Hello,

We fit walking aids for a spinal rehabilitation clinic. We need a powered lower-body walking exoskeleton for people with no use of their legs, two a year. The wearer weighs up to 85 kg and stands, walks, sits down and climbs stairs in it on crutches.

The clinic compares gaits on soft and stiff knees. The knee's give must be mechanical and adjustable while worn, up to 270 Nm/rad lastingly and 350 Nm/rad for moments.

Several people share each machine: hip to knee 430 to 460 mm, knee to ankle 420 to 450 mm, laced shoes of size 45. Hip width should adjust by at least 25 mm. Crutches aside, it must pass an 800 mm doorway. With crutches and shoes it should weigh no more than 37.2 kg.

Hips move from 20° back to 95° forward, knees from straight to 90°, ankles 10° each way; hips and knees reach 100°/s. Each hip and knee sustains 55 Nm. For the seconds of rising or of a stair, a hip gives 90 Nm and a knee 100 Nm. The thigh support takes 500 N, the shank support 300 N, and the foot 500 N under its ball.

It runs 1.5 hours at a mean 110 W. Our chargers suit 37 V packs, which must be charged in place. The wearer starts each step without letting go of the crutches, and a helper behind can stop the machine. After a stop or a power loss, a knee under 100 Nm must not fold faster than 10°/s. Use is indoors and dry.

This is premium equipment; function comes before price. We understand that you have a general machine shop with sheet metal, welding and printing, and suppliers of castings, mouldings, forgings, composites, textiles, springs and electronics.

Regards

The designer's answer:

**What the wearer asks of each joint**

1. **Load cases.** Rising and stairs set the short torques: 90 Nm at the hip, 100 Nm at the knee. Standing sets the lasting 55 Nm. The ball of the foot lies 120 mm ahead of the ankle, so 500 N there puts 0.12 x 500 = 60 Nm on the ankle. I design the hip and knee stops for 180 Nm.

2. **One drive, six times.** A flat 0.56 Nm motor turns a 160:1 strain wave gear with its own crossed roller bearing. At an assumed 70 % efficiency it sustains 0.56 x 160 x 0.7 = 63 Nm. A 100:1 gear would sustain only 39 Nm. The speed is 3,120 / 160 x 6 = 117°/s. For 100 Nm the motor must give 0.89 Nm, about 8 A; the amplifiers allow 15 A peak.

**A knee whose stiffness can be changed**

3. **Spring in series, pretensioned by its own drive.** A rigid knee with software give isn't mechanical, and a fixed torsion spring has one stiffness. So a lever on the knee axis deflects against the thigh. A rope runs from a winch on that axis, through the lever's tip at 75 mm, to a spring that pivots 300 mm up the thigh. Stiffness rises with rope tension.
   - At 28 mm of pretension the 109 N/mm spring pulls 3.05 kN. That gives 3.05 x 75 x 300 / 225 = 305 Nm/rad; 36 mm gives 392.
   - The winch has a 20 mm radius and needs 3.05 x 20 = 61 Nm, just inside the lasting 63.
   - A 50 mm lever would need 5.1 kN and 102 Nm on the winch for the same stiffness.

4. **Spring room.** The 40 x 20 x 225 mm die spring is squeezed by 42.6 mm, or 18.9 %, at full pretension and full deflection (4.64 kN). Its stems meet at 44 mm. It reaches from 113 to 338 mm above the knee, past the pivot, so a cross pin there would cut through it. The tube hangs instead in a ring with two trunnions.

5. **Second drive below the knee, not on it.** Stacking both knee drives on one axis adds 70 mm a side and brings the knees to 734 mm across. With cable loops that leaves little of an 800 mm door. The lever drive therefore sits 112 mm lower, with its output on the shank. One steel link keeps its housing parallel to the lever. The link swings 61° either side of square, so it never reaches dead centre; its shortest arm is 58.5 x cos 61° = 28.4 mm, which makes 3.5 kN at 100 Nm.

6. **Knee bearings.** Thigh and shank turn on crossed roller bearings on the winch's axle. The rope pulls 33.5 mm beside the thigh bearing's middle: 4.64 x 33.5 = 155 Nm of tilt. That bearing is the larger, 50 x 80 x 13 mm; the shank's is 40 x 65 x 10.

**Carrying the leg and fitting several people**

7. **Hip.** The hip drive is rigid. Its motor rides on the thigh bar, beside its amplifier, and its output is bolted to the pelvis arm.

8. **Length and width.** Rows of threads at 15 mm pitch set the thigh to 430, 445 or 460 mm and the shank to 420, 435 or 450. The back beam gives each hip 15 mm of width. Telescopic tubes would adjust steplessly, but their clamps would have to carry 100 Nm of bending without play.

9. **Hip torque into the body.** Two dowels 56 mm apart take each arm's 90 Nm into the frame with 1.6 kN each. Struts lead it from the back beam up to the shoulder straps.

10. **Cuffs and foot.** Cuff shells are printed, as moulds for laminate don't pay at two a year. Each hangs on a 12 mm tempered steel rod. At the thigh, 500 N acts 111 mm inboard of the clamp and, with the rod drawn fully out, 74 mm below it: 67 Nm, or about 390 MPa if all of it bends the rod. The foot stands on a 3 mm spring-tempered steel insert inside the shoe, on a bought orthotic ankle rated for 120 Nm.

**Power, signals and stopping**

11. **Supply.** A 37 V, 5 Ah pack holds 185 Wh. A separate 7.4 V pack feeds the computers. Both charge through one socket in the box.

12. **Moving leads.** Amplifiers sit in the hip housings and shank boxes, so motor leads stay short. Looms have M12 connectors at each wall. The hip sensor's lead is tied on the hip axis and again 77 mm away on the thigh. That distance is the same at every angle, so the 130 mm of lead between the ties bends but is never pulled.

13. **No brakes.** Six brakes would add mass. Each amplifier's carrier shorts its motor's windings when supply or enable drops, so the wearer sinks slowly. A red crutch button starts each step; the helper's stop sits at the side of the rucksack.

**Making two a year**

- Leg plates, bars, pelvis arms, beam and struts: milled 7075. Pilots and threads lie on one side where possible.
- Winch axle, adapters, hubs, spacers, spring seat and plunger: turned, with pilots and bores that must agree cut in one chucking where the shape allows.
- Link, pins and posts: alloy or case-hardening steel, as needles run on the pins.
- Spring tube and trunnion ring: stainless, silver-brazed, with the bore honed afterwards.
- Housings, covers, cuffs and grips: PA12 powder printing, with 2.5 mm walls on the housings.
- Pelvis plate, battery doors and bearing retainers: laser-cut; the pelvis plate is bent.
- Bought: motors, gears, bearings, die springs, ankles, batteries, amplifiers, connectors, rucksack, belt and crutch shafts.

**Order of assembly**

1. Build the hip frame with its electronics box and batteries.
2. Fit the pretension drive to the lever plate. Pin the rope's lower eye in the winch axle and bolt the axle on.
3. Lay the rope between the two rollers and fit them together, so that no splice has to pass them.
4. Add the shank plate with its drive, then the link from the front.
5. Fit the thigh plate and axle cap.
6. Thread seat, spring and plunger on the rope, pin the upper eye, slide the tube over and close it with its plug. Stand one trunnion in its sleeve and close the thigh with the outer plate.
7. Add shank bar, ankle, shoe, shank box and cuffs.
8. Bolt on the hip drive with its arm, then the leg to the frame; last the rucksack and crutches.

For service, the packs come out through the door at the box's right end, and every loom unplugs.

**Check against the brief**

- Knee stiffness: met for moments on the spring's nominal rate, 392 Nm/rad against 350. Not yet shown for lasting use: 270 Nm/rad need 54 Nm on the winch, or about 59 Nm with 55 Nm on the knee, against its lasting 63. That margin is only 6 % and rests on the assumed efficiency, which must be measured before release. Rate and permitted squeeze are to be confirmed by its supplier.
- Limb lengths and shoe size: met, 430 to 460 mm, 420 to 450 mm and size 45. Hip width: met, 30 mm.
- Doorway: met. 646 mm over the hip caps, about 670 mm with cable loops, 30 mm more at the wide setting.
- Mass: **missed**. I estimate 42.0 kg against 37.2. The die springs with their tubes, the steel inserts, the thigh bearings and the connectors cause most of the excess. The inserts and leg plates weigh about 6 kg together, so composite ones would save 3 kg at best, and cost far more. The rest of the 4.8 kg must come off elsewhere before release; or can the clinic accept 42.0 kg?
- Travel: met. Hip 25° back to 110° forward, knee 0 to 105°, ankle 15° each way.
- Speed: met at light load, 117°/s. By the motor's 90 W, a drive sustains 100°/s (1.75 rad/s) up to 90 x 0.7 / 1.75 = 36 Nm; to be tested above that.
- Lasting torque: the hip drive gives 63 Nm at the assumed efficiency, but its motor, like both of the knee's, sits in a closed printed cap without a fan. The windings' heat under lasting load has still to be worked out and tested; if it is too high, the caps need vents. To be tested at the knee: its lever drive gives 63 Nm too, but at 28 mm of pretension 55 Nm turn the lever by 10°, and the winch then needs 65 Nm, just over its lasting 63. For lasting loads the controller must therefore be programmed to keep the pretension to 25 mm at most, where the winch needs about 59 Nm. At soft settings a fully straight knee holds less. But the lever reaches 16° past straight and meets its stop on the thigh at 20°, so the knee bends by 20 - 16 = 4° at most before the drive's full 63 Nm hold it.
- Short torque: the hip drive gives its 90 Nm at about 7 A; whether the shoulder straps hold the struts against it is to be tested. Knee met for straightening the leg from 4° of flexion on, where the lever can use its full 20°. Fully straight, the spring holds only 94 Nm at 28 mm of pretension, less when softer, and about 118 Nm at 36 mm. A greater load bends the knee by those 4° at most; the lever's stop then passes on the drive's full 100 Nm. The winch motor's heating on a long flight with stiff knees is to be tested.
- Supports: the rods are strong enough by calculation, 390 MPa against a yield of about 900 for tempered 42CrMo4; the clamps' grip on them and the printed shells are to be tested.
- Foot: the ankle has twice the needed rating. The insert is estimated at 600 MPa, to be tested.
- Running time: 185 / 110 = 1.7 h on the full nominal charge. The 1.5 h take 165 Wh, or 89 % of it, and whether an aged pack gives that before it cuts out is open. Its supplier must confirm it, or the pack must be larger; the mean draw is to be tested.
- Charging in place: met for the 37 V pack. The clinic's chargers don't suit the 7.4 V pack, so a second charger must be specified before release.
- Step button and helper's stop: met.
- Folding after a stop: estimated 7°/s under 100 Nm, and about 1°/s more as the winch unwinds; to be tested. The motors cannot hold the wearer up.
- Indoor, dry use: met; the electronics box is vented and not sealed.
- 85 kg wearer: to be tested with ballast first.
- Price: not costed.

Two trade-offs remain. Without brakes, the pretension motors draw current whenever the knee is stiff. The outer thigh plate stands only 2.4 mm clear of the upper knee gear along the rope's pull, so that gap needs checking under load.

**4.8 kg too much**

The model that follows has not been lightened. Its weight holds up its release unless the clinic accepts 42.0 kg.

design.py (build123d, millimetres) builds the pieces and their assembly, and ends with product, the parts list, where each made piece names the folder of its shop programs. Its other words: bodies: what moves as one, the first standing still; joins: how the copies of a body hold; joints: a tree, each at 0 in the pose drawn; stops: copies that meet at the end of a range; loops: pins that close a linkage; couples: gears, screws, belts and cables; springs: their two ends; cables: drawn only; order: each copy with the way it comes from, and how far; show: about six seconds of the product at work; beside: lies by the product; yearly: how many are made in a year; spec: the ratings, loads, sizes and flows of such a product; drives: what moves each axis; balances: it walks, flies, swims or balances; tolerances: datums, sizes and fits that matter, by piece. Part 1 of 5:

FILE: design.py
"""Powered walking exoskeleton with variable stiffness knees.

The wearer faces -x. Leg pieces are built for the left leg, with X backward, Y up and Z outward;
Z = 0 is the output face of the nearest gear. Angles count from X toward Y.
"""

from bisect import bisect
from collections import defaultdict
from functools import cache
from itertools import accumulate
from math import acos, asin, atan2, copysign, cos, degrees, hypot, pi, radians, sin, sqrt, tan

from build123d import *


THIGH, SHANK, ANKLE_HEIGHT = 430, 420, 117
KNEE_OUT, HIP_STEP = 235, 26  # knee gears from the middle plane; the hip gears stand further out
PELVIS_LEAN = 7.5
THIGH_LEAN = {"left": 14, "right": -7.5}  # knee ahead of the hip
LEFT_SHANK_LEAN = 5.5  # ankle behind the knee
LEG_DROP = THIGH * cos(radians(THIGH_LEAN["left"])) + SHANK * cos(radians(LEFT_SHANK_LEAN))
SHANK_LEAN = {side: degrees(acos((LEG_DROP - THIGH * cos(radians(lean))) / SHANK)) for side, lean in THIGH_LEAN.items()}
HIP_HEIGHT = LEG_DROP + ANKLE_HEIGHT
HIP_EXTENSION, HIP_FLEXION, KNEE_FLEXION, DEFLECTION, ANKLE_SWING = 25, 110, 105, 20, 15

# Fits and holes
LEAD, PILOT_PLAY = 0.5, 0.03
PRESS, NEEDLE_PRESS, BEARING_PRESS = 0.03, 0.02, 0.01  # pins and sleeves; the bearings' housings are N6 and K7
CLEAR = {3: 3.4, 4: 4.5, 5: 5.5, 6: 6.6}
PITCH = {3: 0.5, 4: 0.7, 5: 0.8, 6: 1.0}
TAPPING_PILOT, WALL, BOSS_D, SUNK_HEAD = 2.3, 2.5, 7, 2.24  # an ISO 10642 head is 2.24 diameters across
CAP_THREAD, AXLE_THREAD, SEAT_THREAD, POST_THREAD = (3, 7), (4, 9), (5, 10), (6, 13)  # size and depth
DOWEL_D, DOWEL_LENGTH, WINCH_PIN = 8, 22, 35

# Strain wave gear SHD-25-160-2SH
GEAR_D, GEAR_FOOT, GEAR_TOP, GEAR_RATIO = 110, 2, 22, 160
GEAR_SPIGOT_D, GEAR_PILOT_D, OUTPUT_D, OUTPUT_PILOT_D, SPIGOT = 90, 70, 84, 66, 1.8
GEAR_SCREWS, GEAR_CIRCLE, OUTPUT_CIRCLE = 12, 102, 76
WAVE_D, WAVE_BORE, WAVE_CIRCLE, WAVE_Z = 61.8, 24, 30, (3, 9)
SEAL_D, SEAL_CORD, SEAL_GROOVE = 80, 1.5, (2.1, 1.15)

# Flat motor EC 90, its adapter, hub and cap
MOTOR_D, MOTOR_LENGTH, MOTOR_PILOT_D, MOTOR_CIRCLE, MOTOR_FACE = 90, 27, 28, 40, 31
SHAFT_D, SHAFT_END, SHAFT_FLAT = 10, 6, 4.5
ADAPTER_FLANGE, ADAPTER_STEP_D, ADAPTER_RECESS_D = 25, 94, 62
HUB_D, HUB_FLANGE_D, HUB_FLANGE, HUB_TOP, HUB_SCREW, HUB_SCREW_Z = 22, 37, 12, 20, 4, 16.5
CAP_D, CAP_TOP, CAP_SCREW_Z, CAP_SCREW_ANGLES = 104, 62, 28, (60, 180, 300)
MOTOR_LEAD_Z, HIP_LEAD, KNEE_LEAD = 35, 255, 45  # the knee motors' leads swing behind their drums, never between them
DRIVE_PLATE = (-8, GEAR_FOOT)  # faces of the three plates that carry a gear
OUTPUT_PLATE = (-35, -23)  # faces of the shank plate and the pelvis arm
SPACER_BORE, SPACER_FLOOR = 58, -1  # hollow of the output spacer

# Lever unit
DRIVE_SPACING, LEVER_ARM, ROLLER_OFFSET = 112, 75, 18.5
LEVER_RANGE = (-16, KNEE_FLEXION + 1)  # lever against shank; 16 past straight holds a straight knee with 94 Nm
LINK_RADIUS, LINK_ANGLE, LINK_BOW, LINK_ARC, LINK_WIDTH, LINK_EYE_R = 58.5, 180 + sum(LEVER_RANGE) / 2, 23, 66, 14, 11.5
LINK_Z, PIN_D, NEEDLE_D = (-19, -9), 12, 16
PIN_FOOT_D, PIN_SINK, PIN_CAP_D, PIN_CAP, END_PLAY = 18, 3, 21, 3, 0.15
PIN_END, PIN_SHOULDER = LINK_Z[0] - END_PLAY, LINK_Z[1] + END_PLAY
ROLLER_D, ROLLER_ROOT_D, ROLLER_GROOVE_D, ROPE_D, ROPE_Z = 35, 32, 5, 4, -14
WINCH_RADIUS = 20  # 61 Nm at 28 mm of pretension, 93 Nm at 36 mm with full deflection
WINCH_GROOVE, ROPE_HOLE, ROPE_MOUTH, ROPE_HOLE_Z, WINCH_PIN_Z = (-18.5, -4.5), 8, 10, -10.5, -13
WINCH_FLANGE, WINCH_CHEEK_D, WINCH_END, AXLE_SHOULDER_D, AXLE_BORE = -4, 50, -20.5, 46, 20
BEARINGS = {"Shank": (40, 65, 10, 58), "Thigh": (50, 80, 13, 73)}  # bore, outside, width, and bore of the lip behind it
RETAINER_D, RETAINER_THICK, RETAINER_CIRCLE, NIP = 84, 2, 76, 0.2  # each bearing stands so far out of its seat
AXLE_CIRCLE, AXLE_CAP_D, GEAR_RING_CIRCLE, KNEE_FACE = 30, 56, 93, -57
STOP_RADIUS, STOP_ANGLE, POST_D, BUFFER_D, POST_SINK = 65, 150, 12, 16, 3
SECTOR_GAP = 1  # the hip's buffer is flush with its pin, and ends so far short of the sensor's teeth
LOOP_BEND, LOOP_RADIUS = 22, 32  # a knee motor's lead leaves its cap on the first radius, and hangs in a loop of the second
LOOP_CENTRES = {"lever": (57, -191), "crank": (50, -172)}  # on the shank; their slack keeps every bend over 3.5 diameters through the lever's range
LOOP_PASS = (86, -DRIVE_SPACING / 2)  # here the upper lead passes outside the folded thigh

# Angle sensors
MODULE, SECTOR_TEETH, PINION_TEETH, SECTOR_SPAN, SECTOR_THICK, PINION_THICK = 1, 114, 16, 47, 4, 5
ADDENDUM, TOOTH_PLAY = 0.9, 0.12
SECTOR_BORE_R, SECTOR_SCREW_R, SECTOR_SCREW_ANGLES = 44, 49, (-60, 0, 60)
POT_RADIUS = MODULE * (SECTOR_TEETH + PINION_TEETH) / 2
POT_D, POT_LENGTH, POT_THREAD, POT_SHAFT_D, POT_SHAFT, POT_FACE = 22, 19, (10, 0.75), 6, 23, -32
POT_PEG_D, POT_PEG_R, POT_WEB, POT_NUT, POT_NUT_ROOM = 2, 7.5, 3, 12, 18
HIP_POT, KNEE_POT, LEVER_POT = 33, 292, 305  # angles on the pelvis arm and the shank plate
HIP_SECTOR, LEVER_SECTOR = 75, 345
GUARD_Z, GUARD_WALL, GUARD_SCREW_ANGLES = (-60, -51.5), 2, (250, 272)
SLIDE_POT, SLIDE_EAR, SLIDE_SCREWS, SLIDE_PIN_D, SLIDE_SLOT, SADDLE = (9, 12, 62), 3, 70, 4, 5, 3.5

# Thigh, from the knee axis
THIGH_PLATE, OUTER_PLATE, THIGH_RIM_R = (-51, -39), (10, 18), 54
GEAR_PLAY, THIGH_GIVE = 0.4, 2  # the outer plate's room round the upper gear, and how much more it has along the rope's pull
WEB_X, WEB_Y, WEB_SCREW_Y = (46, 56), (85, 285), (95, 155, 215, 275)
BAR_X, BAR_SCREW_X, BAR_SCREW_Y, LENGTH_STEP = (3.5, 47.5), (18, 33), (78, 93, 138, 153), 15
SPRING_PIVOT, SPRING_SEAT, PRETENSION, PRETENSION_MOST, SPRING_TRAVEL = 300, 113, 28, 36, 44
SPRING_D, SPRING_BORE, SPRING_FREE = 40, 20, 225  # die spring JIS B 5012, heavy load, 109 N/mm
TUBE_D, TUBE_WALL, TUBE_BORE, SEAT_THICK, STEM_D, ROPE_BORE = 45, 2, 41.8, 10, SPRING_BORE - 1, 10
STEM = (SPRING_FREE - SPRING_TRAVEL) / 2
PLUNGER_THICK, PLUG_THICK, PLUG_FLANGE, PLUG_THREAD, PLUG_RELIEF, SEAT_SCREW_ANGLES = 27, 10, 1, (4, 10), 3, (45, 135, 225, 315)
TUBE_TOP = SPRING_SEAT + SPRING_FREE + PLUNGER_THICK + PLUG_THICK
RING_D, RING_BORE, RING_Z, RING_PLAY = 53, TUBE_D + 0.2, (SPRING_PIVOT - 16, SPRING_PIVOT + 10), 0.2  # the trunnion ring, and its play to each sleeve
TRUNNION_D, TRUNNION_PLAY, SLEEVE_D, SLEEVE_LENGTH, UPPER_POST = 16, 0.1, 22, 6.5, (-42, SPRING_PIVOT)
INNER_SLEEVE = 2 * ROPE_Z - OUTER_PLATE[0]  # its face lies as far from the rope as the outer plate's
PLUNGER_PLAY, EYE_POCKET_D, EYE_POCKET_Z, PLUNGER_PIN_Z, SLIDE_PIN_Z, SLIDE_PIN_DEPTH = 0.12, 17, 6, 18, 19, 7
COVER_Y, COVER_FRONT, COVER_SCREWS = (58, 168), (-64, -41), ((-22, 95), (-22, 150))

# Shank and foot, from the knee axis
SHANK_RIM_R, SHANK_BAR_X, SHANK_BAR_Y, SHANK_BAR_THICK = 48, (14, 50), (-385, -178), 20
SHANK_SCREW_X, SHANK_SCREW_Y, HOLDER_SCREW_Y = (24, 40), (-187, -202, -247), (-358, -373)
ANKLE_D, ANKLE_SCREWS, STIRRUP_Z = 30, ((25, 0), (39, 0)), (-47, -35.5)
STIRRUP_SCREW, STIRRUP_SCREW_X, STIRRUP_SCREW_Y = 4, (-17, 17), (-13, -25)
ANKLE_PIVOT_D, ANKLE_STOP_R, ANKLE_BLOCK = 12, 26, 60  # 60 Nm press a shoulder on the block with 2.9 kN, or 24 MPa
TAB_WIDTH, TAB_PLAY, TAB_END, TAB_CORNER = 20, 0.1, 46, 7  # the ankle joint's tab is a 20 mm orthotic bar
FOOT_OUT, SOLE, HEEL_SENSOR_X, INSERT_TILT = 144, 30, 35, 26
INSERT_THICK, INSERT_BEND, INSERT_HOLE, UPRIGHT_WIDTHS, ANKLE_PAD = 3, 6, 5, (72, 48), 4
RIM_REACH, RIM_HEIGHT, RIM_BLEND, UPRIGHT_CORNER, BEND_RELIEF = 90, 12, 20, 8, 6  # the insert's rim ahead of the ankle, and the radii of its outline
LACES, LACE_D, HEEL_PLUG = ((-134, 71), (-116, 79), (-99, 89), (-83, 100), (-68, 111)), 7, (32, 16, 13)
SHOE_ROWS = [(-220, -47, 47, 8, 56, 3, 30), (-150, -53, 53, 3, 68, (3, 4), 28), (-120, -54, 54, 3, 79, (2.8, 5), 28), (-85, -52, 52, 3, 100, (2.8, 6), 30),
             (-45, -50, 50, 3, 126, (4, 6), 32), (0, -50, 50, 3, 130, (5, 6), 35), (84, -48, 48, 3, 124, (5, 6), 35)]

# Cuffs: clamp on the leg, direction and legs of the rod, cuff's distance from the middle plane, radius, height, length of the hook tape
ROD_D, ROD_BEND, ROD_TAIL = 12, 24, 26  # a rod slides 15 mm each way in its clamp on the leg
CLAMP, CLAMP_EDGE, CLAMP_SLIT, CLAMP_SCREW_X = (34, 22, 20), 2, 1.6, 11.5
CLAMP_AXIS = CLAMP[2] / 2
CLAMP_ROWS = {"Rod": (0,), "Leg": (-5.5, 5.5)}  # screws of the clamp on the cuff, and of that on the leg
CUFFS = {"Thigh": dict(clamp=(-56, 262), angle=230, reach=81, across=182, out=95, radius=80, height=70, hook=120),
         "Shank": dict(clamp=(-55, -108), angle=180, reach=50, across=135, out=103, radius=66, height=80, hook=100)}
CUFF_WALL, CUFF_BOSS, CUFF_WRAP, PAD_THICK, PAD_WRAP, STRAP_THICK, STRAP_WIDTH = 4, 14, 220, 6, 180, 2, 50
CUFF_CROWNS = {"Thigh": 10}  # the printed wall swells to this from the sides to the boss
STRAP_BAR, STRAP_SLOT, STRAP_PLAY, SEWN_LAP, HOOK_THICK = 16, 5, 0.4, 75, 1

# Boards and their housings
BOARD, BOARD_HOLES, BOARD_THICK, BOARD_CORNER, BOARD_BOSS = (64, 48), (56, 40), 1.6, 2, 8
SUPPLY_BOARD, SUPPLY_HOLES = (124, 60), (116, 52)
SUPPLY_PLUGS = {"battery": (-56, 9), "left": (55.5, 16), "right": (55.5, 3), "stop": (-48, -25), "motor heat": (-38, -25.5), "logic heat": (-30, -25.5), "status": (-12, -23.8), "logic in": (16, -23.5), "logic out": (48, -24)}
CONTROLLER_PLUGS = {"bus 1": (-18, 19.8), "bus 2": (-6, 19.8), "bus 3": (6, 19.8), "logic": (17, 19.8), "hip drive": (-18.8, -17.8), "shank": (-4, -17.8), "hip": (10.2, -17.8), "spring": (18.8, -17.8),
                    "button 1": (28, -4.45), "button 2": (25.6, -12.4)}
CARRIER_PLUGS = {"in": (-11, -17.3), "out": (-3.5, -17.3), "motor": (-26, 9.5), "hall": (-24.6, -7.5), "command": (24.6, 6.2), "next": (24.6, -9.3), "knee": (3, -18), "lever": (10.3, -18), "heel": (17.6, -18)}
AMPLIFIER, AMPLIFIER_AT, AMPLIFIER_ROW, SOCKET_HEIGHT, OVER_AMPLIFIER, PIN_PITCH = (43, 32), (0, 5), 19, 8.5, 19, 2.54
CONNECTOR_D, CONNECTOR_ENDS = 16, (-8, 42)  # M12 connectors, with M16 x 1.5 in the wall
GROMMETS = {"Grommet": (8, 4), "Motor grommet": (16, 5)}  # hole, which passes the lead's plug, and bore
HIP_BOX_Z, HIP_BOX_SCREWS, HIP_BOARDS = (GEAR_FOOT, 54), ((25.5, -90), (25.5, -145)), ((10, -88), (4, -141))
HIP_POT_LEAD, SPRING_POT_LEAD = (-31, -100), (-31, -114)
POT_LEAD_D, HIP_LOOP_Z, HIP_LOOP, HIP_LOOP_ANGLE, HOLDER_ANGLE, STALK, STALK_ROOT, STALK_FOOT = 3, -48, (-63, -10), 240, 125, (12, 6), (12, 8), 2
HIP_TIES = {"pelvis": ((0, 0), (0, 0), 0), "thigh": ((-35, -64), (-43, -64), 270)}  # root and tip of each stalk that the hip potentiometer's lead is tied to, and the lead's heading
HIP_LID_SCREWS = ((-34.5, -60), (58.5, -56), (-34.5, -174), (38, -176))
SHANK_BOX_X, SHANK_BOX_Y, SHANK_BOX_Z, SHANK_HORN_Z = (-58, 2), (-259, -177), (OUTPUT_PLATE[1], 44), 4
SHANK_BOX_SCREWS, SHANK_BOARD = ((-24, -196), (-24, -226)), (-28, -213)
SHANK_LID_SCREWS = ((-52.5, -253.5), (-3.5, -253.5), (-52.5, -160))

# Hip frame, from the middle of the hip axis: x backward, z up
ARM_END, FRAME_Z, FRAME_THICK = 216, (-21, 57), 12
ARM_IN = KNEE_OUT + HIP_STEP + OUTPUT_PLATE[0]
ARM_SCREW_X, FRAME_SCREW_Z, CORNER_LEGS = (162, 192), (-3, 39), (80, 120)
FRAME_DOWELS, DOWEL_SLOT = ((177, -10), (177, 46)), 1.5  # the arm's upper hole is so much longer, toward the lower one and away from it
BEAM_X, BEAM_HALF, BEAM_SCREW_Y, WIDTH_STEP = (ARM_END - FRAME_THICK, ARM_END), 200, (120, 150), 15
PELVIS_X, PELVIS_THICK, PELVIS_HALF, PELVIS_WIDTH, PELVIS_CORNER, PELVIS_Z, PELVIS_BEND = 124, 4, 158, 220, 20, (-60, 140), 5
PELVIS_SCREW_Y, PELVIS_SCREW_Z, STAY_Y, STAY_SCREW_Z = 186, (3, 33), 70, (98, 125)
STRUT_Y, STRUT_THICK, STRUT_DEPTH, STRUT_KNEE, STRUT_SLANT, STRUT_LENGTH = 42, 12, 22, 80, 16, 440
BOX_X, BOX_HALF, BOX_Z, BOX_BACK, BOX_SHELF, DOOR_THICK = (130, BEAM_X[0]), 150, (-88, 84), 240, -24, 2
BOX_SCREW_Y, PORT_Z, SWITCH_Y, SWITCH_BODY = 85, 70, 10, (21, 33, 26)
DOOR_SCREWS = ((135.5, -82.5), (228, -82.5), (135.5, -29.5), (234, -29.5))
BOX_LID_SCREWS = [(x, y) for x in (BOX_X[0] + 5.5, BOX_X[1] - 5.5) for y in (5.5 - BOX_HALF, BOX_HALF - 5.5)]
BOX_PORT_Y = {"left power": -60, "left bus": -90, "stop": -120, "left crutch": -22, "right power": 60, "right bus": 90, "right crutch": 120}
SUPPLY_Y, CONTROLLER_Y, COMPUTER_Y = -78, 20, 97
MOTOR_BATTERY, LOGIC_BATTERY, BATTERY_X, BATTERY_PAD = (50, 288, 52), (24, 137, 46), (167, 208), (78, 36, 8)
BATTERY_LEADS = ((196, 42), (196, 20), (196, -2))
BATTERY_PLUGS = {"Motor": ((16, 32, 8), (203, 110)), "Logic": ((10, 24, 5), (216.5, 114))}  # size, and place in the tray just inside the right door
THERMISTOR_PLUG, THERMISTOR_PLUGS = (6, 22, 4), {"Motor": (225.5, 115), "Logic": (232.5, 115)}  # beside them
FUSE_D, FUSE_LENGTH, FUSE_X, FUSE_Y, FUSE_Z, CRADLE = 10, 45, 227.5, 105, {"Motor": -46.5, "Logic": -59}, 26  # the charging leads' fuses, under the tray
TRAY_X, TRAY_Y, TRAY_FLOOR, TRAY_WALL = (192.5, 238), (86, 134), -37, 2
PACK_ROWS = [(92, 145, 262, -145, 145, 3.5), (150, 136, 298, -160, 160, 3.5), (220, 122, 318, -168, 168, 3.5), (340, 116, 328, -170, 170, 3.2),
             (460, 96, 305, -165, 165, 3.2), (555, 72, 248, -156, 156, 3.2), (620, 62, 192, -146, 146, 3.5), (678, 62, 128, -136, 136, 4)]
STOP_STICK = Location((246, -186, 440), (0, 20, 0))

# Crutches, from the root of the grip: z up the tube, x backward
CRUTCH, CRUTCH_COLLAR, CRUTCH_D, CRUTCH_LOWER_D, FOREARM_ANGLE, GRIP_LENGTH, GRIP_Z = 900, -592, 22, 19, 20, 138, 30
CRUTCH_STEP, FOREARM_TOP, CUFF_GAP, HOOK_Z = 25, 205, 26, 68
TIE_Z, FOREARM_TIE_Z, TIE_WIDTH, TIE_THICK, TIE_HEAD = (-158, -165, -235), 100, 2.5, 1, (4.5, 4, 4.5)
CRUTCH_PLACES = {"left": ((-212, -434), (-121, -359), 18, -1), "right": ((-402, 342), (-177, 345), 22, 1)}  # tip, grip, turn, pin hole
CRUTCH_BOX, CRUTCH_BOX_AT = (100, 78, 105), (18, 0, -294)
BUTTON_MODULE, BUTTON_MODULE_HOLES, BUTTON_MODULE_AT = (28, 48), (20, 40), (18, 0)


def polar(radius, angle, *more, about=(0, 0)):
    return (about[0] + radius * cos(radians(angle)), about[1] + radius * sin(radians(angle)), *more)


def ring(diameter, count, first=0.0, about=(0, 0)):
    return [polar(diameter / 2, first + 360 * k / count, about=about) for k in range(count)]


def grid(xs, ys):
    return [(x, y) for y in ys for x in xs]


def corners(size, about=(0, 0)):
    return grid([about[0] + k * size[0] / 2 for k in (-1, 1)], [about[1] + k * size[1] / 2 for k in (-1, 1)])


def heading(a, b):
    """The direction of the tangent from one circle (x, y, r) to the next."""
    return degrees(atan2(b[1] - a[1], b[0] - a[0]) - asin((b[2] - a[2]) / hypot(b[0] - a[0], b[1] - a[1])))


def winding(circles, first, last, z=0.0):
    """Arcs and straights anticlockwise round circles (x, y, r), from one heading to another; a negative r is passed clockwise."""
    rim = lambda c, way: polar(c[2], way - 90, z, about=c)
    ways, edges = [first, *map(heading, circles, circles[1:]), last], []
    for here, after, come, go in zip(circles, [*circles[1:], None], ways, ways[1:]):
        sweep = (go - come) % 360 if here[2] > 0 else -((come - go) % 360)
        edges.append(Edge.make_three_point_arc(rim(here, come), rim(here, come + sweep / 2), rim(here, go)))
        edges += [Edge.make_line(rim(here, go), rim(after, go))] if after else []
    return edges


def belt(circles, z=0.0):
    """The face inside a belt laid anticlockwise round circles (x, y, r); a negative r is a hollow."""
    closing = heading(circles[-1], circles[0])
    edges = winding(circles, closing, closing, z)
    return Face(Wire([*edges, Edge.make_line(edges[-1] @ 1, edges[0] @ 0)]))


def slab(xs, ys, radius, z=0.0):
    """A rectangle with round corners."""
    (x0, x1), (y0, y1) = xs, ys
    return belt([(x0 + radius, y0 + radius, radius), (x1 - radius, y0 + radius, radius), (x1 - radius, y1 - radius, radius), (x0 + radius, y1 - radius, radius)], z)


def span(size):
    return (-size / 2, size / 2)


def half(*points):
    """Half a section for revolving about Z, from (r, z) or (r, z, chamfer)."""
    spots, out = [Vector(p[0], 0, p[1]) for p in points], []
    for k, (p, v) in enumerate(zip(points, spots)):
        out += [v + (spots[n % len(spots)] - v).normalized() * p[2] for n in (k - 1, k + 1)] if len(p) > 2 else [v]
    return Face(Wire.make_polygon(out))


def collar(bore, outside, z0, z1, edge=0.0):
    """Half the section of a plain ring."""
    more = (edge,) if edge else ()
    return half((bore / 2, z0, *more), (outside / 2, z0, *more), (outside / 2, z1, *more), (bore / 2, z1, *more))


def discs(points, diameter, z):
    return [Face(Wire.make_circle(diameter / 2, Plane((*p[:2], z)))) for p in points]


def holes(points, diameter, z0=-100, z1=100):
    extrude(discs(points, diameter, z0), amount=z1 - z0, dir=(0, 0, 1), mode=Mode.SUBTRACT)


def studs(points, diameter, z0, z1):
    extrude(discs(points, diameter, z0), amount=z1 - z0, dir=(0, 0, 1))


def sink(places, *section):
    """Cuts a round hollow of that half section at each place."""
    tool = Solid.revolve(half(*section), 360, Axis.Z)
    add([tool.moved(p if isinstance(p, Location) else Pos(*p[:2])) for p in places], mode=Mode.SUBTRACT)


def seat(points, diameter, mouth, floor):
    """A bore with a lead-in at its mouth."""
    r = diameter / 2
    sink(points, (0, mouth), (r + LEAD, mouth), (r, mouth + copysign(LEAD, floor - mouth)), (r, floor), (0, floor))


def blind_thread(places, size, depth):
    """A tapped hole down each place's -Z, with the rest of its tap drill."""
    core, end = (size - PITCH[size]) / 2, depth + 3 * PITCH[size]
    sink(places, (0, 1), (size / 2, 1), (size / 2, -depth), (core, -depth), (core, -end), (0, -end - 0.6 * core))


def drilled(places, diameter, depth):
    sink(places, (0, 1), (diameter / 2, 1), (diameter / 2, -depth), (0, -depth))


def countersunk(places, size, depth):
    flared(places, CLEAR[size], SUNK_HEAD * size, depth)


def flared(places, diameter, mouth, depth):
    sink(places, (0, 1), (mouth / 2, 1), (mouth / 2, 0), (diameter / 2, (diameter - mouth) / 2), (diameter / 2, -depth), (0, -depth))


def facing(point, direction):
    """A place whose Z points along the direction."""
    return Location(Plane(point, z_dir=direction))


def up(points, z):
    return [Pos(*p[:2], z) for p in points]


def down(points, z):
    return [Pos(*p[:2], z) * Rot(180, 0, 0) for p in points]


def radial(radius, angles, z):
    return [Rot(0, 0, a) * Pos(radius, 0, z) * Rot(0, 90, 0) for a in angles]


def involute_teeth(teeth, numbers):
    """The edges of those teeth, from gap to gap; tooth 0 lies on X. Each is a little thin, for backlash."""
    pitch, pressure = MODULE * teeth / 2, radians(20)
    base, tip, root = pitch * cos(pressure), pitch + ADDENDUM * MODULE, pitch - 1.25 * MODULE
    roll = lambda r: tan(acos(min(base / r, 1))) - acos(min(base / r, 1))
    width = lambda r: degrees((pi * MODULE / 2 - TOOTH_PLAY) / (2 * pitch) + roll(pitch) - roll(r))
    foot, edges = max(base, root), []
    for k in numbers:
        at = lambda r, way: polar(r, 360 * k / teeth + way * width(r))
        gap = lambda way: polar(root, 360 * (k + way / 2) / teeth)
        for way in (-1, 1):
            edges += [Edge.make_line(gap(way), at(root, way)), Edge.make_three_point_arc(at(foot, way), at(pitch, way), at(tip, way))]
            edges += [Edge.make_line(at(root, way), at(foot, way))] if foot > root else []
        edges.append(Edge.make_line(at(tip, -1), at(tip, 1)))
    return edges


def section(x, y0, y1, z0, z1, n, mid):
    """The outline across X at x, widest at height mid. n: 2 an ellipse, 6 nearly square; (above, below)."""
    y, wide, edges = (y0 + y1) / 2, (y1 - y0) / 2, []
    for high, power in zip((z1 - mid, z0 - mid), n):
        turns = [k * pi / 400 for k in range(401)]
        rise = [abs(sin(t)) ** (2 / power) if 0 < k < 400 else 0 for k, t in enumerate(turns)]
        fine = [Vector(x, y + wide * copysign(abs(cos(t)) ** (2 / power), cos(t)), mid + high * r) for t, r in zip(turns, rise)]
        run = [0, *accumulate((b - a).length for a, b in zip(fine, fine[1:]))]
        spots = [(bisect(run, s := run[-1] * k / 12) - 1, s) for k in range(1, 12)]
        points = [fine[0], *(fine[i] + (fine[i + 1] - fine[i]) * ((s - run[i]) / (run[i + 1] - run[i])) for i, s in spots), fine[-1]]
        ways = [Vector(0, 0, way * high).normalized() * (run[-1] / 12) for way in (1, -1)]
        edges.append(Edge.make_spline(points, ways, parameters=list(range(13)), scale=False))
    return Wire(edges)


def rounded(row, depth, how):
    """Rows that close an end over depth: a barrel about "z", or "flat" with an edge of that radius."""
    x, y0, y1, z0, z1, n, mid = row
    y, out = (y0 + y1) / 2, []
    for f in (0.2, 0.3, 0.4, 0.5, 0.6, 0.7, 0.8, 0.87, 0.93, 0.97, 0.99, 1):
        fy, fz = (f, 1 - (1 - f) ** 4 * 1.3) if how == "z" else (1, 1)
        edge = abs(depth) * (1 - f) * (how == "flat")
        out.append((x + depth * (1 - sqrt(1 - f * f)), y + (y0 - y) * fy + edge, y + (y1 - y) * fy - edge, mid + (z0 - mid) * fz + edge, mid + (z1 - mid) * fz - edge, n, mid))
    return out


def even(rows, count=24):
    """Rows at even steps, on curves that pass through the given ones and never overshoot them."""
    flat = [(*r[:5], *(r[5] if isinstance(r[5], tuple) else (r[5], r[5])), r[6]) for r in rows]
    steps = [hypot(b[0] - a[0], max(abs(v - u) for u, v in zip(a[1:5], b[1:5]))) for a, b in zip(flat, flat[1:])]
    rates = [[(v - u) / h for u, v in zip(a, b)] for a, b, h in zip(flat, flat[1:], steps)]
    slopes = [rates[0], *([2 * p * q / (p + q) if p * q > 0 else 0 for p, q in zip(a, b)] for a, b in zip(rates, rates[1:])), rates[-1]]
    out = []
    for i in range(count):
        s, k = i * sum(steps) / (count - 1), 0
        while k < len(steps) - 1 and s > steps[k]:
            s, k = s - steps[k], k + 1
        t, h = s / steps[k], steps[k]
        r = [(1 + 2 * t) * (1 - t) ** 2 * a + t * (1 - t) ** 2 * h * p + t * t * (3 - 2 * t) * b + t * t * (t - 1) * h * q for a, b, p, q in zip(flat[k], flat[k + 1], slopes[k], slopes[k + 1])]
        out.append((*r[:5], (r[5], r[6]), r[7]))
    return out


def body(rows, start, end, at=Plane.XY):
    """A smooth solid along X through rows (x, y0, y1, z0, z1, n, mid), with both ends closed as (depth, how)."""
    rows = [(*r[:6], r[6] if len(r) > 6 else (r[3] + r[4]) / 2) for r in rows]
    rows = rounded(rows[0], *start) + rows[1:-1] + rounded(rows[-1], -end[0], end[1])[::-1]
    return Solid.make_loft([at * section(*r) for r in even(rows)])


def band(stations, thick):
    """A strap through stations (point, the way its face looks, width)."""
    path, wires = [Vector(s[0]) for s in stations], []
    for k, (_, looks, width) in enumerate(stations):
        along = (path[min(k + 1, len(path) - 1)] - path[max(k - 1, 0)]).normalized()
        across = along.cross(Vector(looks)).normalized()
        normal = across.cross(along)
        wires.append(Wire.make_polygon([path[k] + across * (a * width / 2) + normal * (b * thick / 2) for a, b in ((-1, -1), (1, -1), (1, 1), (-1, 1))]))
    return Solid.make_loft(wires)


def arc_strip(radius, thick, middle, wrap, z):
    """A bent strip seen from above, from its inner radius."""
    arc = lambda r: Edge.make_three_point_arc(*(polar(r, middle + k * wrap / 2, z) for k in (-1, 0, 1)))
    ends = [Edge.make_line(polar(radius, middle + k * wrap / 2, z), polar(radius + thick, middle + k * wrap / 2, z)) for k in (-1, 1)]
    return Face(Wire([arc(radius), arc(radius + thick), *ends]))


def raise_(face, height, mode=Mode.ADD):
    extrude(face, amount=height, dir=(0, 0, 1), mode=mode)


def opposite(piece):
    """The right leg's twin of a left piece."""
    with BuildPart() as twin:
        add(piece)
        mirror(about=Plane.XY, mode=Mode.REPLACE)
    return twin.part


LOW = (Align.CENTER, Align.CENTER, Align.MIN)
HIGH = (Align.CENTER, Align.CENTER, Align.MAX)
OUTWARD = (Align.MIN, Align.CENTER, Align.CENTER)
ORIGIN = [(0, 0)]
LOWER_AXIS = (0, -DRIVE_SPACING)
POST_PLACES, PIVOT_PLACE = [polar(STOP_RADIUS, STOP_ANGLE), UPPER_POST], [(0, SPRING_PIVOT)]
ROLLER_PLACES = grid((-ROLLER_OFFSET, ROLLER_OFFSET), (LEVER_ARM,))
LINK_PIN = polar(LINK_RADIUS, LINK_ANGLE)
LAST_EYE = polar(LINK_RADIUS, LINK_ANGLE - LEVER_RANGE[0])  # one of the link's eyes meets the shank's buffer at each end of the lever's range
LEVER_STOP = (LAST_EYE[0] + sqrt((LINK_EYE_R + BUFFER_D / 2) ** 2 - (LAST_EYE[1] + DRIVE_SPACING / 2) ** 2), -DRIVE_SPACING / 2)
EYE_RELIEFS = [polar(GEAR_D / 2 + 15.2, LINK_ANGLE + a, -15) for a in (-22, 22)]  # room for the other drum at each end of the lever's range
GEAR_HOLES = ring(GEAR_CIRCLE, GEAR_SCREWS, 15)
OUTPUT_HOLES = ring(OUTPUT_CIRCLE, GEAR_SCREWS, 15)
RETAINER_HOLES = ring(RETAINER_CIRCLE, 6)
GEAR_RING_HOLES, AXLE_HOLES = ring(GEAR_RING_CIRCLE, 8), ring(AXLE_CIRCLE, 6)
GUARD_SCREWS = [polar(POT_RADIUS, a) for a in GUARD_SCREW_ANGLES]
THIGH_BEARING_Z = (THIGH_PLATE[1] - 2 - BEARINGS["Thigh"][2], THIGH_PLATE[1] - 2)
SHANK_BEARING_Z = (OUTPUT_PLATE[1] + NIP - BEARINGS["Shank"][2], OUTPUT_PLATE[1] + NIP)
WEB_HOLES = grid((sum(WEB_X) / 2,), WEB_SCREW_Y)


def sector_holes(middle):
    return [polar(SECTOR_SCREW_R, middle + a) for a in SECTOR_SCREW_ANGLES]


def clamp_holes(cuff, rows=(0,)):
    angle = CUFFS[cuff]["angle"]
    return [polar(CLAMP_SCREW_X, angle + a, about=polar(row, angle, about=CUFFS[cuff]["clamp"])) for row in rows for a in (-90, 90)]


def stop_notch(first, last, rim):
    """Circles of a rim that is cut back for a stop post, which travels between the two angles."""
    lug = lambda angle: polar(STOP_RADIUS + 3, angle, 4)
    rest = lambda angle: polar(STOP_RADIUS, angle, -BUFFER_D / 2)
    return [lug(first - 11), rest(first), (0, 0, rim), rest(last), lug(last + 11)]


def gear_mount():
    """Pilot bore and bolt circle of the gear's outer ring."""
    seat(ORIGIN, GEAR_SPIGOT_D, DRIVE_PLATE[1], DRIVE_PLATE[0])
    holes(ring(GEAR_CIRCLE, GEAR_SCREWS), 4)


def output_mount(axis):
    """Pilot bore and bolt circle for an output spacer."""
    seat([axis], OUTPUT_PILOT_D, OUTPUT_PLATE[1], OUTPUT_PLATE[0])
    holes(ring(OUTPUT_CIRCLE, GEAR_SCREWS, 15, axis), CLEAR[4])


def pot_mount(point, angle, face):
    """A web for a potentiometer that comes from that face, with holes for its bush and its peg, and room for its nut's spanner."""
    holes([point], POT_D + 2, face, POT_FACE)
    holes([point], POT_THREAD[0] + 0.2)
    holes([polar(POT_PEG_R, angle, about=point)], POT_PEG_D)
    if face < POT_FACE:
        holes([point], POT_NUT_ROOM, POT_FACE + POT_WEB, OUTPUT_PLATE[1])


def pin_mount(points):
    """A seat for each lever pin's foot, and the thread of its screw."""
    seat(points, PIN_FOOT_D, DRIVE_PLATE[0], DRIVE_PLATE[0] + PIN_SINK)
    holes(points, 6)


def bearing_mount(bearing, mouth, floor):
    _, outside, _, lip = BEARINGS[bearing]
    seat(ORIGIN, outside - BEARING_PRESS, mouth, floor)
    holes(ORIGIN, lip)


# ---------------------------------------------------------------- drive, six times


def make_gear_outer_ring():
    """Outer ring of the crossed roller bearing, with the hat-shaped flexspline."""
    groove, depth = SEAL_GROOVE
    seal = (SEAL_D + SEAL_CORD - groove) / 2
    with BuildPart() as piece:
        revolve(half((42.1, 0.2), (GEAR_SPIGOT_D / 2, 0.2), (GEAR_SPIGOT_D / 2, GEAR_FOOT), (GEAR_D / 2, GEAR_FOOT, LEAD), (GEAR_D / 2, GEAR_TOP, LEAD),
                     (seal + groove, GEAR_TOP), (seal + groove, GEAR_TOP - depth), (seal, GEAR_TOP - depth), (seal, GEAR_TOP), (GEAR_PILOT_D / 2, GEAR_TOP, 0.3),
                     (GEAR_PILOT_D / 2, 20), (31, 20), (31, WAVE_Z[0]), (32, WAVE_Z[0]), (32, 19), (42.1, 19)), Axis.Z)
        holes(GEAR_HOLES, CLEAR[4])
    return piece.part


def make_gear_inner_ring():
    """Circular spline, which is the bearing's inner ring."""
    with BuildPart() as piece:
        revolve(half((OUTPUT_PILOT_D / 2, 0, 0.3), (OUTPUT_D / 2, 0), (OUTPUT_D / 2, 8), (42.07, 8), (42.07, 16), (OUTPUT_D / 2, 16), (OUTPUT_D / 2, 18.9), (32.1, 18.9), (32.1, 2.9), (OUTPUT_PILOT_D / 2, 2.9)), Axis.Z)
        holes(OUTPUT_HOLES, 4, 0, 8)
    return piece.part


def make_wave_generator():
    with BuildPart() as piece:
        revolve(collar(WAVE_BORE, WAVE_D, *WAVE_Z, 0.3), Axis.Z)
        holes(ring(WAVE_CIRCLE, 4, 45), 3)
    return piece.part


def make_motor_stator():
    """EC 90 flat: flange with pilot and three M5, winding, and the tab of its plug."""
    with BuildPart() as piece:
        revolve(half((5.05, -2), (MOTOR_PILOT_D / 2, -2), (MOTOR_PILOT_D / 2, 0), (MOTOR_D / 2, 0), (MOTOR_D / 2, 4), (30, 4), (30, 7), (39.5, 7), (39.5, 23), (5.05, 23)), Axis.Z)
        holes(ring(MOTOR_CIRCLE, 3, 60), 5, 0, 7)
        with Locations((MOTOR_D / 2, 0, 2)):
            Box(8, 12, 3.5, align=LOW)
    return piece.part


def make_motor_rotor():
    with BuildPart() as piece:
        end = SHAFT_END - MOTOR_FACE
        revolve(half((0, end), (SHAFT_D / 2, end, LEAD), (SHAFT_D / 2, 23.1), (12, 23.1), (12, 24.5), (40, 24.5), (40, 6), (44, 6), (44, MOTOR_LENGTH, 1), (0, MOTOR_LENGTH)), Axis.Z)
        with Locations((SHAFT_FLAT + 1, 0, end)):
            Box(2, SHAFT_D, 16, align=LOW, mode=Mode.SUBTRACT)
    return piece.part


def make_motor_adapter():
    """Centres the motor in the gear's 70 mm pilot, and closes the grease room."""
    with BuildPart() as piece:
        foot, pilot = GEAR_TOP - SPIGOT, (GEAR_PILOT_D - PILOT_PLAY) / 2
        revolve(half((ADAPTER_RECESS_D / 2, foot), (pilot, foot, LEAD), (pilot, GEAR_TOP), (GEAR_D / 2, GEAR_TOP), (GEAR_D / 2, ADAPTER_FLANGE, 0.3), (ADAPTER_STEP_D / 2, ADAPTER_FLANGE),
                     (ADAPTER_STEP_D / 2, MOTOR_FACE, LEAD), (MOTOR_PILOT_D / 2, MOTOR_FACE, LEAD), (MOTOR_PILOT_D / 2, ADAPTER_FLANGE), (ADAPTER_RECESS_D / 2, ADAPTER_FLANGE)), Axis.Z)
        holes(GEAR_HOLES, CLEAR[4])
        holes(ring(MOTOR_CIRCLE, 3, 60), CLEAR[5])
        blind_thread(radial(ADAPTER_STEP_D / 2, CAP_SCREW_ANGLES, CAP_SCREW_Z), *CAP_THREAD)
    return piece.part


def make_input_hub():
    """Carries the wave generator; a set screw bears on the flat of the motor's shaft."""
    with BuildPart() as piece:
        pilot, bore = (WAVE_BORE - PILOT_PLAY) / 2, SHAFT_D / 2
        revolve(half((bore, SHAFT_END), (pilot, SHAFT_END, LEAD), (pilot, WAVE_Z[1]), (HUB_FLANGE_D / 2, WAVE_Z[1]), (HUB_FLANGE_D / 2, HUB_FLANGE, 0.3),
                     (HUB_D / 2, HUB_FLANGE), (HUB_D / 2, HUB_TOP, LEAD), (bore, HUB_TOP, LEAD)), Axis.Z)
        holes(ring(WAVE_CIRCLE, 4, 45), CLEAR[3])
        drilled(radial(HUB_D / 2, [0], HUB_SCREW_Z), HUB_SCREW, HUB_D / 2 - 2)
    return piece.part


def make_rotor_cap():
    """Covers the spinning rotor; its foot is notched round the gear's screws."""
    with BuildPart() as piece:
        studs(ORIGIN, CAP_D, ADAPTER_FLANGE, CAP_TOP)
        fillet(piece.edges().sort_by(Axis.Z)[-1], 2.5)
        bore = ADAPTER_STEP_D / 2 + 0.25
        sink(ORIGIN, (0, ADAPTER_FLANGE), (bore, ADAPTER_FLANGE), (bore, MOTOR_FACE + 1.5), (CAP_D / 2 - WALL, MOTOR_FACE + 1.5), (CAP_D / 2 - WALL, CAP_TOP - WALL, 1), (0, CAP_TOP - WALL))
        holes(GEAR_HOLES, 9, ADAPTER_FLANGE, MOTOR_FACE - 0.4)
        with Locations((CAP_D / 2, 0, ADAPTER_FLANGE)):
            Box(14, 13, 14, align=LOW, mode=Mode.SUBTRACT)  # way of the motor's lead
        drilled(radial(CAP_D / 2, CAP_SCREW_ANGLES, CAP_SCREW_Z), CLEAR[3], 6)
        drilled(radial(CAP_D / 2, CAP_SCREW_ANGLES, CAP_SCREW_Z), 6.5, 2)
    return piece.part


def make_output_spacer():
    """Between a gear's inner ring and the pelvis arm or shank plate, with a spigot in each."""
    with BuildPart() as piece:
        pilot, foot = (OUTPUT_PILOT_D - PILOT_PLAY) / 2, OUTPUT_PLATE[1]
        revolve(half((0, SPIGOT), (pilot, SPIGOT, LEAD), (pilot, 0), (OUTPUT_D / 2, 0), (OUTPUT_D / 2, foot, LEAD), (pilot, foot), (pilot, foot - 3, LEAD), (SPACER_BORE / 2, foot - 3), (SPACER_BORE / 2, SPACER_FLOOR), (0, SPACER_FLOOR)), Axis.Z)
        holes(OUTPUT_HOLES, CLEAR[4])
    return piece.part


# ---------------------------------------------------------------- lever unit


def make_lever_plate():
    """Carries the pretension drive, the rope's guide rollers and the link's upper pin."""
    with BuildPart() as piece:
        tip = [(*p, 13) for p in ROLLER_PLACES[::-1]]
        raise_(belt([(0, 0, GEAR_D / 2), *tip, *stop_notch(STOP_ANGLE - DEFLECTION, STOP_ANGLE + DEFLECTION, GEAR_D / 2), polar(60, 205, 8), (*LINK_PIN, 11), EYE_RELIEFS[1]], DRIVE_PLATE[0]), DRIVE_PLATE[1] - DRIVE_PLATE[0])
        gear_mount()
        pin_mount([*ROLLER_PLACES, LINK_PIN])
    return piece.part


def make_crank_plate():
    """Carries the lever drive; the link keeps it parallel to the lever plate."""
    with BuildPart() as piece:
        raise_(belt([(0, 0, GEAR_D / 2), EYE_RELIEFS[0], (*LINK_PIN, 11)], DRIVE_PLATE[0]), DRIVE_PLATE[1] - DRIVE_PLATE[0])
        gear_mount()
        pin_mount([LINK_PIN])
        holes(sector_holes(LEVER_SECTOR), 3)
    return piece.part


def make_knee_link():
    """Bowed, to pass the output spacer when the lever is driven past straight."""
    with BuildPart() as piece:
        mid, w = -DRIVE_SPACING / 2, LINK_WIDTH / 2
        raise_(belt([(0, 0, LINK_EYE_R), (LINK_ARC - LINK_BOW, mid, LINK_ARC + w), (0, -DRIVE_SPACING, LINK_EYE_R), (LINK_ARC - LINK_BOW, mid, w - LINK_ARC)], LINK_Z[0]), LINK_Z[1] - LINK_Z[0])
        seat([(0, 0), LOWER_AXIS], NEEDLE_D - NEEDLE_PRESS, *LINK_Z)
    return piece.part


def make_lever_pin():
    """Its screw draws its foot onto the floor of a seat; the needles run on it."""
    with BuildPart() as piece:
        bore, foot, floor = CLEAR[6] / 2, (PIN_FOOT_D - PILOT_PLAY) / 2, DRIVE_PLATE[0] + PIN_SINK
        revolve(half((bore, PIN_END, LEAD), (PIN_D / 2, PIN_END, 0.3), (PIN_D / 2, PIN_SHOULDER, LEAD), (foot, PIN_SHOULDER), (foot, floor, 0.3), (bore, floor)), Axis.Z)
    return piece.part


def make_pin_cap():
    """Keeps link or roller on its pin."""
    with BuildPart() as piece:
        studs(ORIGIN, PIN_CAP_D, 0, PIN_CAP)
        countersunk(up(ORIGIN, PIN_CAP), 6, 2 * PIN_CAP)
    return piece.part

def make_guide_roller():
    with BuildPart() as piece:
        (z0, z1), bore, rim = LINK_Z, (NEEDLE_D - NEEDLE_PRESS) / 2, ROLLER_D / 2
        revolve(half((bore, z0, LEAD), (rim, z0, 0.3), (rim, z1, 0.3), (bore, z1)), Axis.Z)
        with Locations((0, 0, ROPE_Z)):
            Torus((ROLLER_ROOT_D + ROLLER_GROOVE_D) / 2, ROLLER_GROOVE_D / 2, mode=Mode.SUBTRACT)
    return piece.part


def make_ring(bore, outside, z0, z1, edge=0.0):
    """Needle bearings, washers, buffers and the rings of the knee bearings."""
    with BuildPart() as piece:
        revolve(collar(bore, outside, z0, z1, edge), Axis.Z)
    return piece.part


def make_bearing_ring(bearing, outer):
    bore, outside, width, _ = BEARINGS[bearing]
    race = (bore + outside) / 2
    return make_ring(race + 0.1, outside, 0, width) if outer else make_ring(bore, race, 0, width, 0.3)


WINCH_CORE = WINCH_RADIUS - ROPE_D / 2
WINCH_ROPE_HOLE, WINCH_PIN_HOLE = radial(WINCH_CORE, [0], ROPE_HOLE_Z), radial(WINCH_CORE, [90], WINCH_PIN_Z)


def make_winch_axle():
    """The pretension drive's output: rope drum, and the axle on which thigh and shank turn."""
    with BuildPart() as piece:
        pilot, cheek, shoulder = (OUTPUT_PILOT_D - PILOT_PLAY) / 2, WINCH_CHEEK_D / 2, AXLE_SHOULDER_D / 2
        journal, end = BEARINGS["Shank"][0] / 2, THIGH_PLATE[0] + 0.2
        stub, step = journal - PILOT_PLAY / 2, SHANK_BEARING_Z[0] - 1
        revolve(half((0, SPIGOT), (pilot, SPIGOT, LEAD), (pilot, 0), (OUTPUT_D / 2, 0), (OUTPUT_D / 2, WINCH_FLANGE, 0.3), (cheek, WINCH_FLANGE), (cheek, WINCH_GROOVE[1]), (WINCH_CORE, WINCH_GROOVE[1]),
                     (WINCH_CORE, WINCH_GROOVE[0]), (cheek, WINCH_GROOVE[0]), (cheek, WINCH_END, LEAD), (shoulder, WINCH_END), (shoulder, SHANK_BEARING_Z[1]), (journal, SHANK_BEARING_Z[1]),
                     (journal, step), (stub, step - 1), (stub, end, LEAD), (AXLE_BORE / 2, end), (AXLE_BORE / 2, WINCH_FLANGE), (0, WINCH_FLANGE)), Axis.Z)
        holes(OUTPUT_HOLES, CLEAR[4], WINCH_FLANGE, 0)
        blind_thread(down(AXLE_HOLES, end), *AXLE_THREAD)
        flared(WINCH_ROPE_HOLE, ROPE_HOLE, ROPE_MOUTH, WINCH_CORE)  # the rope's eye goes in here, and the pin through the eye
        drilled(WINCH_PIN_HOLE, DOWEL_D - PRESS, 2 * WINCH_CORE + 1)
    return piece.part


def make_bearing_spacer():
    with BuildPart() as piece:
        bore, z0, z1 = BEARINGS["Shank"][0] / 2 + 0.05, THIGH_BEARING_Z[1], SHANK_BEARING_Z[0]
        revolve(half((bore, z0), (AXLE_CAP_D / 2, z0), (AXLE_CAP_D / 2, z0 + 4), (AXLE_SHOULDER_D / 2, z1 - 1), (AXLE_SHOULDER_D / 2, z1), (bore, z1)), Axis.Z)
    return piece.part


def make_bearing_retainer():
    with BuildPart() as piece:
        revolve(collar(BEARINGS["Shank"][3], RETAINER_D, 0, RETAINER_THICK), Axis.Z)
        holes(RETAINER_HOLES, CLEAR[3])
    return piece.part


def make_axle_cap():
    """A cup over the axle's end: the thigh's bearing sits on it, and its flange clamps both inner rings."""
    with BuildPart() as piece:
        (z0, z1), bore, journal = THIGH_BEARING_Z, BEARINGS["Shank"][0] / 2, BEARINGS["Thigh"][0] / 2
        revolve(half((8, KNEE_FACE), (AXLE_CAP_D / 2, KNEE_FACE, 0.3), (AXLE_CAP_D / 2, z0), (journal, z0), (journal, z1 - 0.2, LEAD), (bore, z1 - 0.2, LEAD), (bore, THIGH_PLATE[0]), (8, THIGH_PLATE[0])), Axis.Z)
        countersunk(down(AXLE_HOLES, KNEE_FACE), 4, THIGH_PLATE[0] - KNEE_FACE)
    return piece.part


GEAR_RING_THICK = THIGH_PLATE[0] - NIP - KNEE_FACE


def gear_ring_holes():
    _, outside, _, lip = BEARINGS["Thigh"]
    holes(ORIGIN, lip)
    holes(ORIGIN, outside + 0.1, THIGH_BEARING_Z[0])
    countersunk(down(GEAR_RING_HOLES, KNEE_FACE), 4, GEAR_RING_THICK)


def make_knee_gear_ring():
    """Clamps the thigh bearing's outer ring; its teeth turn the knee's potentiometer."""
    with BuildPart() as piece:
        raise_(Pos(0, 0, KNEE_FACE) * Face(Wire(involute_teeth(SECTOR_TEETH, range(SECTOR_TEETH)))), GEAR_RING_THICK)
        gear_ring_holes()
    return piece.part


# ---------------------------------------------------------------- angle sensors


def make_sensor_sector():
    with BuildPart() as piece:
        last, root = SECTOR_SPAN // 2, MODULE * (SECTOR_TEETH / 2 - 1.25)
        end = 180 * SECTOR_SPAN / SECTOR_TEETH
        back = [Edge.make_three_point_arc(*(polar(SECTOR_BORE_R, k * end) for k in (-1, 0, 1))), *(Edge.make_line(polar(SECTOR_BORE_R, k * end), polar(root, k * end)) for k in (-1, 1))]
        raise_(Face(Wire(involute_teeth(SECTOR_TEETH, range(-last, last + 1)) + back)), SECTOR_THICK)
        countersunk(up(sector_holes(0), SECTOR_THICK), 3, SECTOR_THICK)
    return piece.part


def make_sensor_pinion():
    """Its bore has the flat of the potentiometer's shaft."""
    with BuildPart() as piece:
        raise_(Face(Wire(involute_teeth(PINION_TEETH, range(PINION_TEETH)))), PINION_THICK)
        with BuildSketch():
            Circle(POT_SHAFT_D / 2 + 0.05)
            with Locations((POT_SHAFT_D / 2 + 0.55, 0)):
                Rectangle(2, POT_SHAFT_D, mode=Mode.SUBTRACT)
        extrude(amount=PINION_THICK, mode=Mode.SUBTRACT)
    return piece.part


def make_potentiometer():
    """The peg on its face keeps the case from turning."""
    with BuildPart() as piece:
        revolve(half((0, -POT_LENGTH), (POT_D / 2, -POT_LENGTH, 1), (POT_D / 2, 0), (POT_THREAD[0] / 2, 0), (POT_THREAD[0] / 2, 7.5), (3.03, 7.5), (3.03, -6), (4.05, -6), (4.05, -8.1), (0, -8.1)), Axis.Z)
        studs([(POT_PEG_R, 0)], POT_PEG_D - 0.2, 0, POT_WEB - LEAD)
    return piece.part


def make_potentiometer_shaft():
    with BuildPart() as piece:
        revolve(half((0, -8.05), (4, -8.05), (4, -6.05), (POT_SHAFT_D / 2, -6.05), (POT_SHAFT_D / 2, POT_SHAFT, 0.3), (0, POT_SHAFT)), Axis.Z)
        with Locations((POT_SHAFT_D / 2 + 0.5, 0, POT_SHAFT)):
            Box(2, POT_SHAFT_D, PINION_THICK, align=HIGH, mode=Mode.SUBTRACT)
    return piece.part


# ---------------------------------------------------------------- thigh


def make_thigh_plate():
    """Inner plate: knee bearing, both posts, the spring's pivot, and the ear of the cuff rod."""
    with BuildPart() as piece:
        back, (front, rear) = WEB_X[1] - 8, clamp_holes("Thigh")
        raise_(belt([(0, 0, THIGH_RIM_R), polar(POT_RADIUS, 46, -10), (back, 84, 8), (back, 290, 8), (0, SPRING_PIVOT, 18), (*UPPER_POST, 11), (*front, 12), (rear[0] - 8, rear[1] - 6, 8),
                     (-45, 212, -20), (-41, 66, -16), (*POST_PLACES[0], 11)], THIGH_PLATE[0]), THIGH_PLATE[1] - THIGH_PLATE[0])
        for ys in ((62, 125), (137, 200), (212, 272)):
            raise_(slab((-12, 36), ys, 12, THIGH_PLATE[0]), THIGH_PLATE[1] - THIGH_PLATE[0] - 3, Mode.SUBTRACT)
        bearing_mount("Thigh", THIGH_PLATE[0], THIGH_BEARING_Z[1])
        holes(GEAR_RING_HOLES, 4)
        seat(POST_PLACES, POST_D, THIGH_PLATE[1], THIGH_PLATE[1] - POST_SINK)
        seat(PIVOT_PLACE, SLEEVE_D - PRESS, THIGH_PLATE[1], INNER_SLEEVE - SLEEVE_LENGTH)
        countersunk(down(POST_PLACES, THIGH_PLATE[0]), 6, THIGH_PLATE[1] - THIGH_PLATE[0])
        holes(WEB_HOLES, CLEAR[5])
        holes(clamp_holes("Thigh", CLAMP_ROWS["Leg"]), 5)
    return piece.part


def make_outer_plate():
    """Closes the thigh; the rows of threads set its length to 430, 445 or 460."""
    with BuildPart() as piece:
        back, hollow = WEB_X[1] - 6, (0, THIGH_GIVE, -GEAR_D / 2 - GEAR_PLAY)
        raise_(belt([(*POST_PLACES[0], 8.5), hollow, (back, 58, 6), (back, 292, 6), (0, SPRING_PIVOT, 16), (*UPPER_POST, 8.5), (-38, 268, -22), (-38, 190, -22), (-28, 152, 8)], OUTER_PLATE[0]), OUTER_PLATE[1] - OUTER_PLATE[0])
        raise_(slab((-4, 38), (200, 274), 12, OUTER_PLATE[0]), OUTER_PLATE[1] - OUTER_PLATE[0], Mode.SUBTRACT)
        seat(POST_PLACES, POST_D, OUTER_PLATE[0], OUTER_PLATE[0] + POST_SINK)
        seat(PIVOT_PLACE, SLEEVE_D - PRESS, OUTER_PLATE[0], OUTER_PLATE[0] + SLEEVE_LENGTH)
        countersunk(up(POST_PLACES, OUTER_PLATE[1]), 6, OUTER_PLATE[1] - OUTER_PLATE[0])
        holes(WEB_HOLES, 5)
        holes(grid(BAR_SCREW_X, [BAR_SCREW_Y[0] + k * LENGTH_STEP for k in range(8)]), 5)
        holes(COVER_SCREWS, 3)
    return piece.part


def make_thigh_web():
    with BuildPart() as piece:
        with Locations((sum(WEB_X) / 2, sum(WEB_Y) / 2, THIGH_PLATE[1])):
            Box(WEB_X[1] - WEB_X[0], WEB_Y[1] - WEB_Y[0], OUTER_PLATE[0] - THIGH_PLATE[1], align=LOW)
        holes(WEB_HOLES, CLEAR[5])
        windows = [(a + b) / 2 for a, b in zip(WEB_SCREW_Y, WEB_SCREW_Y[1:])]
        drilled([facing((WEB_X[1], y, (OUTER_PLATE[0] + THIGH_PLATE[1]) / 2), (1, 0, 0)) for y in windows], 25, WEB_X[1] - WEB_X[0])
    return piece.part


def make_thigh_post():
    """Stands between the thigh plates; one is the knee's stop, the other ties them ahead of the spring's pivot."""
    with BuildPart() as piece:
        z0, z1, r = THIGH_PLATE[1] - POST_SINK, OUTER_PLATE[0] + POST_SINK, (POST_D - PILOT_PLAY) / 2
        revolve(half((0, z0), (r, z0, LEAD), (r, z1, LEAD), (0, z1)), Axis.Z)
        blind_thread(up(ORIGIN, z1) + down(ORIGIN, z0), *POST_THREAD)
    return piece.part


def make_thigh_bar():
    """From the hip axis: carries the hip drive, and is screwed to the outer plate."""
    with BuildPart() as piece:
        (x0, x1), end = BAR_X, 62 - THIGH
        raise_(belt([*stop_notch(-HIP_EXTENSION, HIP_FLEXION, GEAR_D / 2), (0, 0, GEAR_D / 2), (x0 - 40, -112, -40), (x0 + 5, end + 5, 5), (x1 - 12, end + 14, 12), (x1 + 30, -95, -30)], DRIVE_PLATE[0]), DRIVE_PLATE[1] - DRIVE_PLATE[0])
        gear_mount()
        holes(sector_holes(HIP_SECTOR), 3)
        holes(grid(BAR_SCREW_X, [y - THIGH for y in BAR_SCREW_Y]), CLEAR[5])
        holes(HIP_BOX_SCREWS, 4)
    return piece.part


SEAT_SCREW_Z, PLUG_SCREW_Z = SPRING_SEAT - SEAT_THICK / 2, TUBE_TOP - 1.5 * PLUG_THREAD[0]
RING_SHOULDER = OUTER_PLATE[0] - ROPE_Z - RING_PLAY
TRUNNION_END = RING_SHOULDER + RING_PLAY + SLEEVE_LENGTH - LEAD
SLIDE_Z, SLIDE_X = SPRING_SEAT + SPRING_FREE + SLIDE_PIN_Z - SPRING_TRAVEL / 2, TUBE_D / 2 + SADDLE  # middle of the spring sensor's base
SLIDE_ENDS = [SLIDE_Z + z for z in span(SPRING_TRAVEL + 2)]
PLUNGER_R = (TUBE_BORE - PLUNGER_PLAY) / 2
PLUNGER_PIN_HOLE, SLIDE_PIN_HOLE = radial(PLUNGER_R, [90], PLUNGER_PIN_Z), radial(PLUNGER_R, [0], SLIDE_PIN_Z)


def slide_screws(x):
    return [radial(x, [0], SLIDE_Z + z)[0] for z in span(SLIDE_SCREWS)]


def slide_slot():
    """The way of the spring sensor's pin."""
    extrude(Plane.YZ * belt([(0, z, SLIDE_SLOT / 2) for z in SLIDE_ENDS]), amount=SLIDE_X, dir=(1, 0, 0), mode=Mode.SUBTRACT)


def make_spring_tube():
    """Hangs in the trunnion ring and guides spring and plunger, which run in grease. Z runs up the thigh, from the knee axis."""
    with BuildPart() as piece:
        revolve(collar(TUBE_BORE, TUBE_D, SPRING_SEAT - SEAT_THICK - 2, TUBE_TOP), Axis.Z)
        drilled(radial(TUBE_D / 2, SEAT_SCREW_ANGLES, PLUG_SCREW_Z), CLEAR[4], TUBE_WALL + 1)
        drilled(radial(TUBE_D / 2, SEAT_SCREW_ANGLES, SEAT_SCREW_Z), CLEAR[5], TUBE_WALL + 1)
        drilled(slide_screws(TUBE_D / 2), 3, TUBE_WALL + 1)
        slide_slot()
    return piece.part
